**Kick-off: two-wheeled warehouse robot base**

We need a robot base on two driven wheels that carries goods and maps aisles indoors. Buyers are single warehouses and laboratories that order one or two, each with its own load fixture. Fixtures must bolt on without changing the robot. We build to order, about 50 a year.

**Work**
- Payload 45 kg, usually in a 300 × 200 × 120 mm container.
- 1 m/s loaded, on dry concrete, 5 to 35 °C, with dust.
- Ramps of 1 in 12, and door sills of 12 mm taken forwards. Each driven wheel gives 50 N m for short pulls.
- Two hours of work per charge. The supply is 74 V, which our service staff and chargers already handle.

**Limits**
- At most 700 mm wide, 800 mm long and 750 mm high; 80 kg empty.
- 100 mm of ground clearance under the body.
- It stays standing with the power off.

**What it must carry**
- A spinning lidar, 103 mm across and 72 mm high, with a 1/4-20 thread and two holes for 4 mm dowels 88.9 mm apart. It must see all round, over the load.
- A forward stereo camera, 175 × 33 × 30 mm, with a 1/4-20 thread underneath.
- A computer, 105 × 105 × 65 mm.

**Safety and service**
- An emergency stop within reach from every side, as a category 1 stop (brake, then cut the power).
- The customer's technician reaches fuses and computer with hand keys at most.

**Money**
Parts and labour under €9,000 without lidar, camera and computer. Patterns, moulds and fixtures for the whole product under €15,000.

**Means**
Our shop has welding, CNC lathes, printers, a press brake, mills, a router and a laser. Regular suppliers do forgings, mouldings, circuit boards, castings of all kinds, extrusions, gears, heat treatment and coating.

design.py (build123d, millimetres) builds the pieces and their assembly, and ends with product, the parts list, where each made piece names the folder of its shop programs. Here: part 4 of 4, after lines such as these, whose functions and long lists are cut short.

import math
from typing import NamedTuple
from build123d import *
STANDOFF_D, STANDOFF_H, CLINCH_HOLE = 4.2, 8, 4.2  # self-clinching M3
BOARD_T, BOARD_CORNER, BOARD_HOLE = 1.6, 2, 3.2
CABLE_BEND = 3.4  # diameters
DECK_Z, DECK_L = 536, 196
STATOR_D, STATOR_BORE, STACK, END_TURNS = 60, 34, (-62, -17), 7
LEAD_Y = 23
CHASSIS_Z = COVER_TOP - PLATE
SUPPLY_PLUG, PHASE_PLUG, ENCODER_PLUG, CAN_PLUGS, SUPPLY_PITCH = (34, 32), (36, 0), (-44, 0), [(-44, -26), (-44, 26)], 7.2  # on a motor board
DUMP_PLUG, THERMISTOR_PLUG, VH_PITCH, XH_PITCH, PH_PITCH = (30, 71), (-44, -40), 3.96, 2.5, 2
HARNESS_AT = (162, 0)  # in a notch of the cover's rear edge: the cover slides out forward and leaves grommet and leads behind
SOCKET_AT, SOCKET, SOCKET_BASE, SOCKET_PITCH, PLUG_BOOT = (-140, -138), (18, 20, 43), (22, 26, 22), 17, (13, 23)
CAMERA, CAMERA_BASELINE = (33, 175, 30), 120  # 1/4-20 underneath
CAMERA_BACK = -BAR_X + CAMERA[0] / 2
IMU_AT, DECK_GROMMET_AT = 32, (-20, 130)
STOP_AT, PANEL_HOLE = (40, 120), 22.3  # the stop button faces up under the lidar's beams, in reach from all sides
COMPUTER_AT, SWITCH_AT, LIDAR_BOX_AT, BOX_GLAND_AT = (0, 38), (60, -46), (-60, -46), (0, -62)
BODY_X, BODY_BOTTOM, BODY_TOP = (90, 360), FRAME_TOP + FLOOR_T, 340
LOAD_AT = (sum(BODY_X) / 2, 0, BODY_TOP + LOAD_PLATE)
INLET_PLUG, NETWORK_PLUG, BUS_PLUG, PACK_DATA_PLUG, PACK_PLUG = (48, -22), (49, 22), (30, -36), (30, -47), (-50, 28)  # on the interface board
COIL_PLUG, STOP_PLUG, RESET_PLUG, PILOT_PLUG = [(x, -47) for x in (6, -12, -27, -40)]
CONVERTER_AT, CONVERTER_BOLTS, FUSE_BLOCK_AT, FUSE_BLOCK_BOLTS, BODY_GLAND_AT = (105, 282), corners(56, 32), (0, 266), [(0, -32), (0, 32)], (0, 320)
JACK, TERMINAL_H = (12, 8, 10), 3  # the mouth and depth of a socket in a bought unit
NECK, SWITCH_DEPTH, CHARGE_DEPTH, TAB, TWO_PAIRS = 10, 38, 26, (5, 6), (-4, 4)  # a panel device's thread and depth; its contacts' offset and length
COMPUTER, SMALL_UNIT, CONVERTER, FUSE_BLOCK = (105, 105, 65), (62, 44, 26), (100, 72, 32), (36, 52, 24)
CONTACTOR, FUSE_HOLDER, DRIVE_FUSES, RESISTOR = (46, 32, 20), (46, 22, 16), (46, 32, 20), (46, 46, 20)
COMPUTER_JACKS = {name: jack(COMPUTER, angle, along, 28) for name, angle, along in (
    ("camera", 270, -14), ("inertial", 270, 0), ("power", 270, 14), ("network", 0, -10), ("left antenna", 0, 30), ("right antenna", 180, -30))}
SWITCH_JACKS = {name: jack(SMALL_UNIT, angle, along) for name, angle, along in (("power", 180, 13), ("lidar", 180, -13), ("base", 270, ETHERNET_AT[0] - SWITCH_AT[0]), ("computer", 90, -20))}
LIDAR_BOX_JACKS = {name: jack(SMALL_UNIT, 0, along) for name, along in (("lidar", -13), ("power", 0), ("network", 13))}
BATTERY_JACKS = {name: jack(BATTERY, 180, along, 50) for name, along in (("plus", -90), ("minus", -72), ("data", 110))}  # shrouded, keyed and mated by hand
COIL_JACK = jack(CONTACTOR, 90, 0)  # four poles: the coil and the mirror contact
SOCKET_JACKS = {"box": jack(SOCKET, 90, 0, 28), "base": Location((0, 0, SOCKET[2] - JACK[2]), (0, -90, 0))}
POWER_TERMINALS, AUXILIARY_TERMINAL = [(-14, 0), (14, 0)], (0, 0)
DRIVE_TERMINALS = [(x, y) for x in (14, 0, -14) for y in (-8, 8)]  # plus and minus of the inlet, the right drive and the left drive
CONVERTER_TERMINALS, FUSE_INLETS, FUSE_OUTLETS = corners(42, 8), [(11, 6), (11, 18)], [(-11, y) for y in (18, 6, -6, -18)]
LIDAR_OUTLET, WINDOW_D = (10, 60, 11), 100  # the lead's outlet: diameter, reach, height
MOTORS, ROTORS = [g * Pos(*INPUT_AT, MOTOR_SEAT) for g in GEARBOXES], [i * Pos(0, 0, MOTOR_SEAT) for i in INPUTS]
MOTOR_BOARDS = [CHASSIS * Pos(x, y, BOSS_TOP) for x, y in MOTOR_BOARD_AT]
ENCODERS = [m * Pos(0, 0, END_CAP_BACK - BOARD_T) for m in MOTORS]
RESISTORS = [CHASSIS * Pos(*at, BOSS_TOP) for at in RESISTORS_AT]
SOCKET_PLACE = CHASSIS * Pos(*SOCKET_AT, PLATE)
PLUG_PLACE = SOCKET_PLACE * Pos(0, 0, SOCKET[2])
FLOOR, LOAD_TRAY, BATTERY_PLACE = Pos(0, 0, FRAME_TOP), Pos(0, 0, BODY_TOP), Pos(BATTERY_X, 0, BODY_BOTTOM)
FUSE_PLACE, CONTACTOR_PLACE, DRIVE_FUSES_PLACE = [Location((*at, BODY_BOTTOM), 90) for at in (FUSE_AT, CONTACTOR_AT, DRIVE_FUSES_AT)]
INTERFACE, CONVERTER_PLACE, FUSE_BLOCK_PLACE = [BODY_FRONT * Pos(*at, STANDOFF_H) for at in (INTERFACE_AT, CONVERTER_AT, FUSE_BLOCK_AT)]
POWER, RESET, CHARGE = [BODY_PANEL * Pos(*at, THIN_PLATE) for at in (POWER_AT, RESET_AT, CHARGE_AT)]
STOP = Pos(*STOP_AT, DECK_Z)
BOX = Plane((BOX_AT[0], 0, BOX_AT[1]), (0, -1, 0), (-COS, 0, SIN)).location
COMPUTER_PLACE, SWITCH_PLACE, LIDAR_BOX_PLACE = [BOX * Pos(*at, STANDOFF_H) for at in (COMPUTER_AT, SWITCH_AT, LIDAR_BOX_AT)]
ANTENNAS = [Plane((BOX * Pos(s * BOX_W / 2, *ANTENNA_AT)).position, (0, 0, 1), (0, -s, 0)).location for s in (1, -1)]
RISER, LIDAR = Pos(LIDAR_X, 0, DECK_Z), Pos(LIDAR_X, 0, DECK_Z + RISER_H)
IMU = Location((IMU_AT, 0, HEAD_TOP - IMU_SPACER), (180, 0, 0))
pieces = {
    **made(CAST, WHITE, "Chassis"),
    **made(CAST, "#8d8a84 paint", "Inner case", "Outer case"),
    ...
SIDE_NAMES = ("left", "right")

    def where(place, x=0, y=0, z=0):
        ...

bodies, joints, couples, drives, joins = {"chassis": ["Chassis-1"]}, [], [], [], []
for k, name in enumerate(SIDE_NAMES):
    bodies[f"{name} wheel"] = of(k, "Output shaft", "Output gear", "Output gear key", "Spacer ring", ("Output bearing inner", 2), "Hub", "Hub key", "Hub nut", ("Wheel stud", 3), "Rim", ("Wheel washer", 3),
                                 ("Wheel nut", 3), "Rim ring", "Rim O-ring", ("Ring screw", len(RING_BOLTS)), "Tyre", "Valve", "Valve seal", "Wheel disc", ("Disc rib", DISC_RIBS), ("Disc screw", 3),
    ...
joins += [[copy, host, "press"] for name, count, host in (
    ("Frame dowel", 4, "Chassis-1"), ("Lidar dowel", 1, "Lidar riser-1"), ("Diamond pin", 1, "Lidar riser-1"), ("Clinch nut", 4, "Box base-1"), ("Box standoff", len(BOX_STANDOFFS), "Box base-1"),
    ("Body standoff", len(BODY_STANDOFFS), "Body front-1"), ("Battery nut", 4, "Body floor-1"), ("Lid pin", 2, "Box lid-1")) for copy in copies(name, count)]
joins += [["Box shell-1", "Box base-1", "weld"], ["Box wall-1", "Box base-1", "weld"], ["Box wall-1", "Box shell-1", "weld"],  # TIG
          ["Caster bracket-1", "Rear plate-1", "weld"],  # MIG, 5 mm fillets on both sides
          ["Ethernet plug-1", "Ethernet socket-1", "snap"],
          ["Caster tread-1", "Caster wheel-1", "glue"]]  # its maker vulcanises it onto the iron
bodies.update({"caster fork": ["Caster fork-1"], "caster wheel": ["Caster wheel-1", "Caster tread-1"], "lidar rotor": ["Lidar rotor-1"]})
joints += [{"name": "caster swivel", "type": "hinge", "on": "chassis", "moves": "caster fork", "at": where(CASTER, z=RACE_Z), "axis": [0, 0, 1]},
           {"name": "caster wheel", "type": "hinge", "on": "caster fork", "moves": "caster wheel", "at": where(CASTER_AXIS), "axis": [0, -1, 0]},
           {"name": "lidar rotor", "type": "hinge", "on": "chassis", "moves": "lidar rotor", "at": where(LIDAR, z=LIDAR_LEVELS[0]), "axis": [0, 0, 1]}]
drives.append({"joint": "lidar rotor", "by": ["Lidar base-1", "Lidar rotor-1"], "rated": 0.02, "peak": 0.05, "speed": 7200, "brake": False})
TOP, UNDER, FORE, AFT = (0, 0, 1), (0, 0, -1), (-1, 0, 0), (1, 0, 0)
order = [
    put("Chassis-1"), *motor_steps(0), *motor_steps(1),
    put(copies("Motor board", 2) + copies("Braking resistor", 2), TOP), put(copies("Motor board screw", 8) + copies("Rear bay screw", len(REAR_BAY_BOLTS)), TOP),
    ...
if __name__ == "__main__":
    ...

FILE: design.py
    def lead(d, finish, *points):
        """A cable along straight runs, with a bend at each corner."""
        points = [Vector(p) for p in points]
        runs = [(b - a).normalized() for a, b in zip(points, points[1:])]
        through = [(points[0], runs[0])]
        for corner, before, after in zip(points[1:], runs, runs[1:]):
            back = CABLE_BEND * d * math.tan(math.radians(before.get_angle(after) / 2))
            through += [(corner - before * back, before), (corner + after * back, after)]
        return {"d": d, "finish": finish, "through": [["chassis", [round(v, 2) for v in p], [round(v, 4) for v in run]] for p, run in through + [(points[-1], runs[-1])]]}

    def terminal(place, size, spot, lift=0):
        return where(place, *spot, size[2] + TERMINAL_H + lift)

    def upright_end(place, spot, level, length):
        """A lead's end on a face at that level, and a corner so far over it."""
        return [where(place, *spot, level), where(place, *spot, level + length)]

    def jack_end(place, socket, length):
        return [where(place * socket), where(place * socket, length)]

    def tab_end(place, depth, side, length, pair=0):
        return upright_end(place, (pair, side * TAB[0]), -depth - TAB[1], -length)

    def interface_end(plug, length, aside=0):
        return upright_end(INTERFACE, (plug[0] + aside, plug[1]), BOARD_T, length)[::-1]

    def board_end(board, plug, aside=0, length=22):
        """A lead's end in a plug at a board's +x edge."""
        return [where(board, plug[0] + x, plug[1] + aside, BOARD_T + 4) for x in (0, length)]

    def through_cover(x, y, low, high):
        return [(HARNESS_AT[0] + x, HARNESS_AT[1] + y, z) for z in (low, high)]

    def through_body(y, z, start):
        return [(x, BODY_GLAND_AT[0] + y, BODY_GLAND_AT[1] + z) for x in (start, BODY_X[0] - 30)]

    def into_box(x, y, z, behind=-30):
        return [where(BOX, BOX_GLAND_AT[0] + x, BOX_GLAND_AT[1] + y, level) for level in (behind, z)]

    RED, BLACK_LEAD, GREY, YELLOW, BLUE = "#c0281e plastic", "black rubber", "grey plastic", "#d9b310 plastic", "#2256c4 plastic"
    LEFT_BOARD, RIGHT_BOARD = MOTOR_BOARDS
    FUSE_OUT, FUSE_IN, FUSE_AUXILIARY = [terminal(FUSE_PLACE, FUSE_HOLDER, spot, 2) for spot in POWER_TERMINALS + [AUXILIARY_TERMINAL]]
    CONTACTOR_OUT, CONTACTOR_IN = [terminal(CONTACTOR_PLACE, CONTACTOR, spot, 2) for spot in POWER_TERMINALS]
    BUS_PLUS, BUS_MINUS, RIGHT_PLUS, RIGHT_MINUS, LEFT_PLUS, LEFT_MINUS = [terminal(DRIVE_FUSES_PLACE, DRIVE_FUSES, spot, 2) for spot in DRIVE_TERMINALS]
    OUT_MINUS, OUT_PLUS, IN_MINUS, IN_PLUS = [upright_end(CONVERTER_PLACE, spot, CONVERTER[2] + TERMINAL_H, 12) for spot in CONVERTER_TERMINALS]
    BLOCK_MINUS, BLOCK_PLUS = [upright_end(FUSE_BLOCK_PLACE, spot, FUSE_BLOCK[2] + TERMINAL_H, 20) for spot in FUSE_INLETS]
    OUTLETS = [upright_end(FUSE_BLOCK_PLACE, spot, FUSE_BLOCK[2] + TERMINAL_H, length) for spot, length in zip(FUSE_OUTLETS, (14, 19, 24, 14))]
    UNDER_COVER, LOW_JACKS, HIGH_JACKS = CHASSIS_Z - 4, STANDOFF_H + 12, STANDOFF_H + 28

    # Rails
    #   74 V battery, 60 A peak > main fuse 40 A > contactor, on 6 mm2 > a fuse of 15 A for each motor board, 10 A rated and 25 A peak for two seconds, on 2.5 mm2 leads and XT60 plugs.
    #   74 V auxiliary, fused 5 A, on 1.5 mm2 > power switch > isolated converter, 2.2 A; and > the interface board's precharge relay and 47 ohm, which fill the boards' 2640 uF before the contactor closes.
    #   84 V 2.5 A from the charger > charge socket > blocking diode on the interface board > auxiliary fuse > battery. The socket is dead without the charger.
    #   12 V from the converter, 12.5 A > fuse block > computer 2.5 A, lidar interface 0.7 A, network switch 0.3 A, interface board 0.5 A.
    #   5 V from the computer > stereo camera, 0.4 A. 3.3 V from the computer > inertial board, and from each motor board > its encoder board.
    # Drivers and inputs
    #   Wheel motors: the bridge on each motor board, 25 A peak, by a three-core lead; the winding's thermistor by a two-core lead.
    #   Braking: into the battery. If that is full or cut off, each board's chopper puts its braking resistor across the bus at 90 V: 810 W, against 670 W at rated torque and top speed.
    #     Without power a relay on each board drops and shorts the phases through resistors: 110 N for each m/s, which stops the robot from 4 km/h within 0.8 m (1.2 m laden).
    #     Over 1.7 m/s the motors themselves keep the boards alive, which brake into the resistors. Switched off it can be pushed slowly, and creeps on a ramp: it is parked on the level.
    #   Encoders: SPI by a six-core lead to the motor board. The motor boards and the battery hang on the interface board's isolated CAN bus; 0.2 s without a command starts a stop.
    #   Stop button (stop category 1): either of its two contacts drops the latch relay on the interface board. That opens the RUN core of the CAN lead, on which both boards brake at up to 1.5 m/s2,
    #     and 2.5 to 4 s later a timer opens the contactor without the processor: down a ramp of 1 in 12 a stop takes up to 2.15 s. Releasing the button restarts nothing: only the reset button pulls the latch in again.
    #   Contactor: its coil hangs on the timer's, the processor's and the watchdog's switches. The processor reads both stop contacts and the mirror contact, and arms only if all have opened.
    #   Charger: its plug bridges the socket's pilot pair, which holds the contactor open.
    #   Lidar and its motor: one lead to its interface box. Lidar, interface board and computer meet in the network switch.
    #   Camera: USB. Inertial board: I2C. Antennas: coaxial leads. The fan is part of the computer.
    cables = [
        # drive supply
        lead(4.6, RED, *jack_end(BATTERY_PLACE, BATTERY_JACKS["plus"], 31), (203, 120, 262), FUSE_IN),
        lead(4.6, BLACK_LEAD, *jack_end(BATTERY_PLACE, BATTERY_JACKS["minus"], 39), (195, -5, 262), BUS_MINUS),
        lead(4.6, RED, FUSE_OUT, (203, 85, CONTACTOR_IN[2] + 2), CONTACTOR_IN),
        lead(4.6, RED, CONTACTOR_OUT, BUS_PLUS),
        lead(3.4, RED, LEFT_PLUS, (195, -72, 250), (165, -55, 250), *through_cover(-4, -5, 250, 190), (40, -44, 186), *board_end(LEFT_BOARD, SUPPLY_PLUG, -SUPPLY_PITCH / 2, 40)[::-1]),
        lead(3.4, BLACK_LEAD, LEFT_MINUS, (175, -45, 244), *through_cover(1, -5.5, 244, 185), (40, -36, 185), *board_end(LEFT_BOARD, SUPPLY_PLUG, SUPPLY_PITCH / 2, 60)[::-1]),
        lead(3.4, RED, RIGHT_PLUS, (195, -38, 256), *through_cover(-4, 4, 256, 192.5), (48, 10, 192.5), (-28, 70, 192.5), *board_end(RIGHT_BOARD, SUPPLY_PLUG, -SUPPLY_PITCH / 2, 29)[::-1]),
        lead(3.4, BLACK_LEAD, RIGHT_MINUS, (178, -25, 244), *through_cover(1, 5.5, 244, 187), (48, 17, 192.5), (-23, 73, 192.5), *board_end(RIGHT_BOARD, SUPPLY_PLUG, SUPPLY_PITCH / 2, 34)[::-1]),
        # motors with their thermistors, braking resistors, encoders and the CAN bus
        *[lead(5.5, BLACK_LEAD, *upright_end(motor, (0, LEAD_Y + 1), STACK[0] - END_TURNS, -45), *board_end(board, PHASE_PLUG, length=30)[::-1]) for motor, board in zip(MOTORS, MOTOR_BOARDS)],
        *[lead(1.6, GREY, *upright_end(motor, (0, LEAD_Y - 2.8), STACK[0] - END_TURNS, -65), (-30, s * 42, 198), *upright_end(board, THERMISTOR_PLUG, BOARD_T, 19)[::-1])
          for s, motor, board in zip((-1, 1), MOTORS, MOTOR_BOARDS)],
        *[lead(2.2, finish, *upright_end(board, (DUMP_PLUG[0] + s * VH_PITCH / 2, DUMP_PLUG[1]), BOARD_T, 22 - 1.5 * s), where(resistor, spot[0] - 25, 8 * s, RESISTOR[2] + 8), terminal(resistor, RESISTOR, spot, 1.2))
          for board, resistor in zip(MOTOR_BOARDS, RESISTORS) for s, finish, spot in zip((-1, 1), (BLACK_LEAD, RED), POWER_TERMINALS)],
        *[lead(3, GREY, *upright_end(encoder, (0, 0), 0, -40), (-8, s * 47, 172), (-26, s * 47, UNDER_COVER), *upright_end(board, ENCODER_PLUG, BOARD_T, 23)[::-1])
          for s, encoder, board in zip((-1, 1), ENCODERS, MOTOR_BOARDS)],
        lead(3, YELLOW, *upright_end(LEFT_BOARD, CAN_PLUGS[1], BOARD_T, 23), *upright_end(RIGHT_BOARD, CAN_PLUGS[0], BOARD_T, 23)[::-1]),
        lead(3, YELLOW, *upright_end(RIGHT_BOARD, CAN_PLUGS[1], BOARD_T, 23), (-20, 60, UNDER_COVER), (60, 0, 200), *through_cover(-4, -0.5, 198, 232), (128, -50, 232), *interface_end(BUS_PLUG, 28)),
        lead(3, YELLOW, *jack_end(BATTERY_PLACE, BATTERY_JACKS["data"], 64), *interface_end(PACK_DATA_PLUG, 40)),
        # the bus ends in a plug with a 120 ohm resistor in its loop
        lead(1, YELLOW, *[where(LEFT_BOARD, CAN_PLUGS[0][0], CAN_PLUGS[0][1] + y, BOARD_T + z) for y, z in ((-1.25, 0), (-1.25, 9), (-8, 18), (6.75, 18), (0, 9), (0, 0))]),
        # auxiliary supply, precharge and charging
        lead(2.5, RED, FUSE_AUXILIARY, (180, 120, 250), (180, 100, 304), (260, -70, 311), *tab_end(POWER, SWITCH_DEPTH, -1, 20)[::-1]),
        lead(2.5, RED, *tab_end(POWER, SWITCH_DEPTH, 1, 40), (175, -40, 332), (160, 147, 332), *IN_PLUS[::-1]),
        lead(2.5, BLACK_LEAD, BUS_MINUS, (180, -10, 250), (155, 147, 250), *IN_MINUS[::-1]),
        lead(2.5, RED, FUSE_AUXILIARY, (184, 112, 250), (184, 90, 296), *interface_end(PACK_PLUG, 60, -VH_PITCH)),
        lead(2.5, RED, LEFT_PLUS, (211, -80, 255), (190, -150, 300), *interface_end(PACK_PLUG, 70)),
        lead(2.5, RED, *tab_end(CHARGE, CHARGE_DEPTH, 1, 60, TWO_PAIRS[0]), (200, 40, 326), *interface_end(PACK_PLUG, 50, VH_PITCH)),
        lead(2.5, BLACK_LEAD, *tab_end(CHARGE, CHARGE_DEPTH, -1, 60, TWO_PAIRS[0]), (205, 20, 305), (200, -15, 270), BUS_MINUS),
        *[lead(1.6, YELLOW, *tab_end(CHARGE, CHARGE_DEPTH, s, 40, TWO_PAIRS[1]), (212, 45, 316 + 2 * s), (175, -100 + 4 * s, 280), *interface_end(PILOT_PLUG, 45, s * XH_PITCH)) for s in (-1, 1)],
        # 12 V
        lead(2.8, RED, *OUT_PLUS, *BLOCK_PLUS[::-1]),
        lead(2.8, BLACK_LEAD, *OUT_MINUS, *BLOCK_MINUS[::-1]),
        lead(3.5, BLACK_LEAD, *OUTLETS[0], *through_body(-3, -5, OUTLETS[0][1][0]), *into_box(4, -5.5, HIGH_JACKS), *jack_end(COMPUTER_PLACE, COMPUTER_JACKS["power"], 24)[::-1]),
        lead(3.5, BLACK_LEAD, *OUTLETS[1], *through_body(-5, 0, OUTLETS[1][1][0]), *into_box(6.5, 2, LOW_JACKS), where(SWITCH_PLACE * SWITCH_JACKS["power"])),
        lead(3.5, BLACK_LEAD, *OUTLETS[2], *through_body(-2, 5, OUTLETS[2][1][0]), *into_box(2, 7, LOW_JACKS), *jack_end(LIDAR_BOX_PLACE, LIDAR_BOX_JACKS["power"], 20)[::-1]),
        lead(3.5, BLACK_LEAD, *OUTLETS[3], *interface_end(INLET_PLUG, 40)),
        # stop button, reset button and contactor
        *[lead(1.6, YELLOW, *tab_end(STOP, SWITCH_DEPTH, s, 15, pair), (STOP_AT[0] + i, STOP_AT[1] + s, 455), (STOP_AT[0] + i, STOP_AT[1] + s, 400), *through_body(4 + s, 4 + i, 160 + s)[::-1],
               *interface_end(STOP_PLUG, 58, (i + s / 2) * XH_PITCH)) for i, pair in zip((-1, 1), TWO_PAIRS) for s in (-1, 1)],
        *[lead(1.6, YELLOW, *tab_end(RESET, SWITCH_DEPTH, s, 40), (205, -30, 312 + 2 * s), (172, -110 + 4 * s, 272), *interface_end(RESET_PLUG, 48, s * XH_PITCH / 2)) for s in (-1, 1)],
        lead(3.5, YELLOW, *jack_end(CONTACTOR_PLACE, COIL_JACK, 52), (145, -70, 228), *interface_end(COIL_PLUG, 40)),
        # network
        lead(5, BLACK_LEAD, *[where(PLUG_PLACE, 0, y, z) for y, z in ((-PLUG_BOOT[0] / 2, 15), (-24, 15), (-24, -26))], (-60, -150, 230), (20, -20, 310), *through_body(4, -4, 150)[::-1], (150, -30, 301),
             *board_end(INTERFACE, NETWORK_PLUG, length=29)[::-1]),
        lead(6.5, BLUE, *jack_end(SWITCH_PLACE, SWITCH_JACKS["base"], 84), where(SOCKET_PLACE * SOCKET_JACKS["box"], 25, 0, -2), where(SOCKET_PLACE * SOCKET_JACKS["box"])),
        lead(5, GREY, where(SWITCH_PLACE * SWITCH_JACKS["lidar"]), where(LIDAR_BOX_PLACE * LIDAR_BOX_JACKS["network"])),
        lead(5, GREY, *jack_end(SWITCH_PLACE, SWITCH_JACKS["computer"], 18), *jack_end(COMPUTER_PLACE, COMPUTER_JACKS["network"], 37.5)[::-1]),
        # sensors and antennas
        lead(6, BLACK_LEAD, where(LIDAR, LIDAR_OUTLET[1], 0, LIDAR_OUTLET[2]), where(LIDAR, LIDAR_OUTLET[1] + 23, 0, LIDAR_OUTLET[2]), (128, 0, 505), *into_box(-4, 3, LOW_JACKS, -40),
             where(LIDAR_BOX_PLACE * LIDAR_BOX_JACKS["lidar"])),
        lead(4, BLACK_LEAD, (CAMERA_BACK, CAMERA_BASELINE / 2, DECK_Z + CAMERA[2] / 2), *[(DECK_GROMMET_AT[0], y, DECK_Z + CAMERA[2] / 2) for y in (CAMERA_BASELINE / 2, DECK_GROMMET_AT[1])],
             (*DECK_GROMMET_AT, 490), where(BOX, -DECK_GROMMET_AT[1], -72, -18), *into_box(-3.5, -5.5, HIGH_JACKS, -22), *jack_end(COMPUTER_PLACE, COMPUTER_JACKS["camera"], 24)[::-1]),
        lead(2.5, BLACK_LEAD, where(IMU, -12, 0, 4), where(IMU, -40, 0, 4), (DECK_GROMMET_AT[0], DECK_GROMMET_AT[1] - 5, 520), (DECK_GROMMET_AT[0], DECK_GROMMET_AT[1] - 5, 490),
             where(BOX, 5 - DECK_GROMMET_AT[1], -65, -20), *into_box(1, -1.5, HIGH_JACKS, -28), *jack_end(COMPUTER_PLACE, COMPUTER_JACKS["inertial"], 24)[::-1]),
        *[lead(2, BLACK_LEAD, *upright_end(place, (0, 0), -8, -14), *jack_end(COMPUTER_PLACE, COMPUTER_JACKS[f"{name} antenna"], 26)[::-1]) for name, place in zip(SIDE_NAMES, ANTENNAS)]]

    product = {
        "name": "Two-wheeled warehouse robot",
        "yearly": 50,
        "pieces": pieces,
        "bodies": bodies,
        "joins": joins,
        "joints": joints,
        "couples": couples,
        "drives": drives,
        "rolls": {"along": list(FORE), "wheels": [["left wheel", "Tyre-1"], ["right wheel", "Tyre-2"], ["caster wheel", "Caster tread-1"]]},
        "tools": [{"on": "Body top-1", "at": list(LOAD_AT), "payload_kg": 45}],
        "carries": [{"on": ["Body top-1"], "newtons": 450}],
        "cables": cables,
        "order": order,
        "show": [{"move": {"roll": 1600, "lidar rotor": 1440}, "seconds": 3},
                 {"move": {"caster swivel": 180, "lidar rotor": 1920}, "seconds": 1},
                 {"move": {"roll": 0, "lidar rotor": 3240}, "seconds": 3}],
        "spec": {"grams": 73300, "size": [692, 632, 660], "volts": 74, "loads": [{"joint": "left wheel", "newton_metres": 50}]},  # the mass is an estimate, summed over the pieces
    }
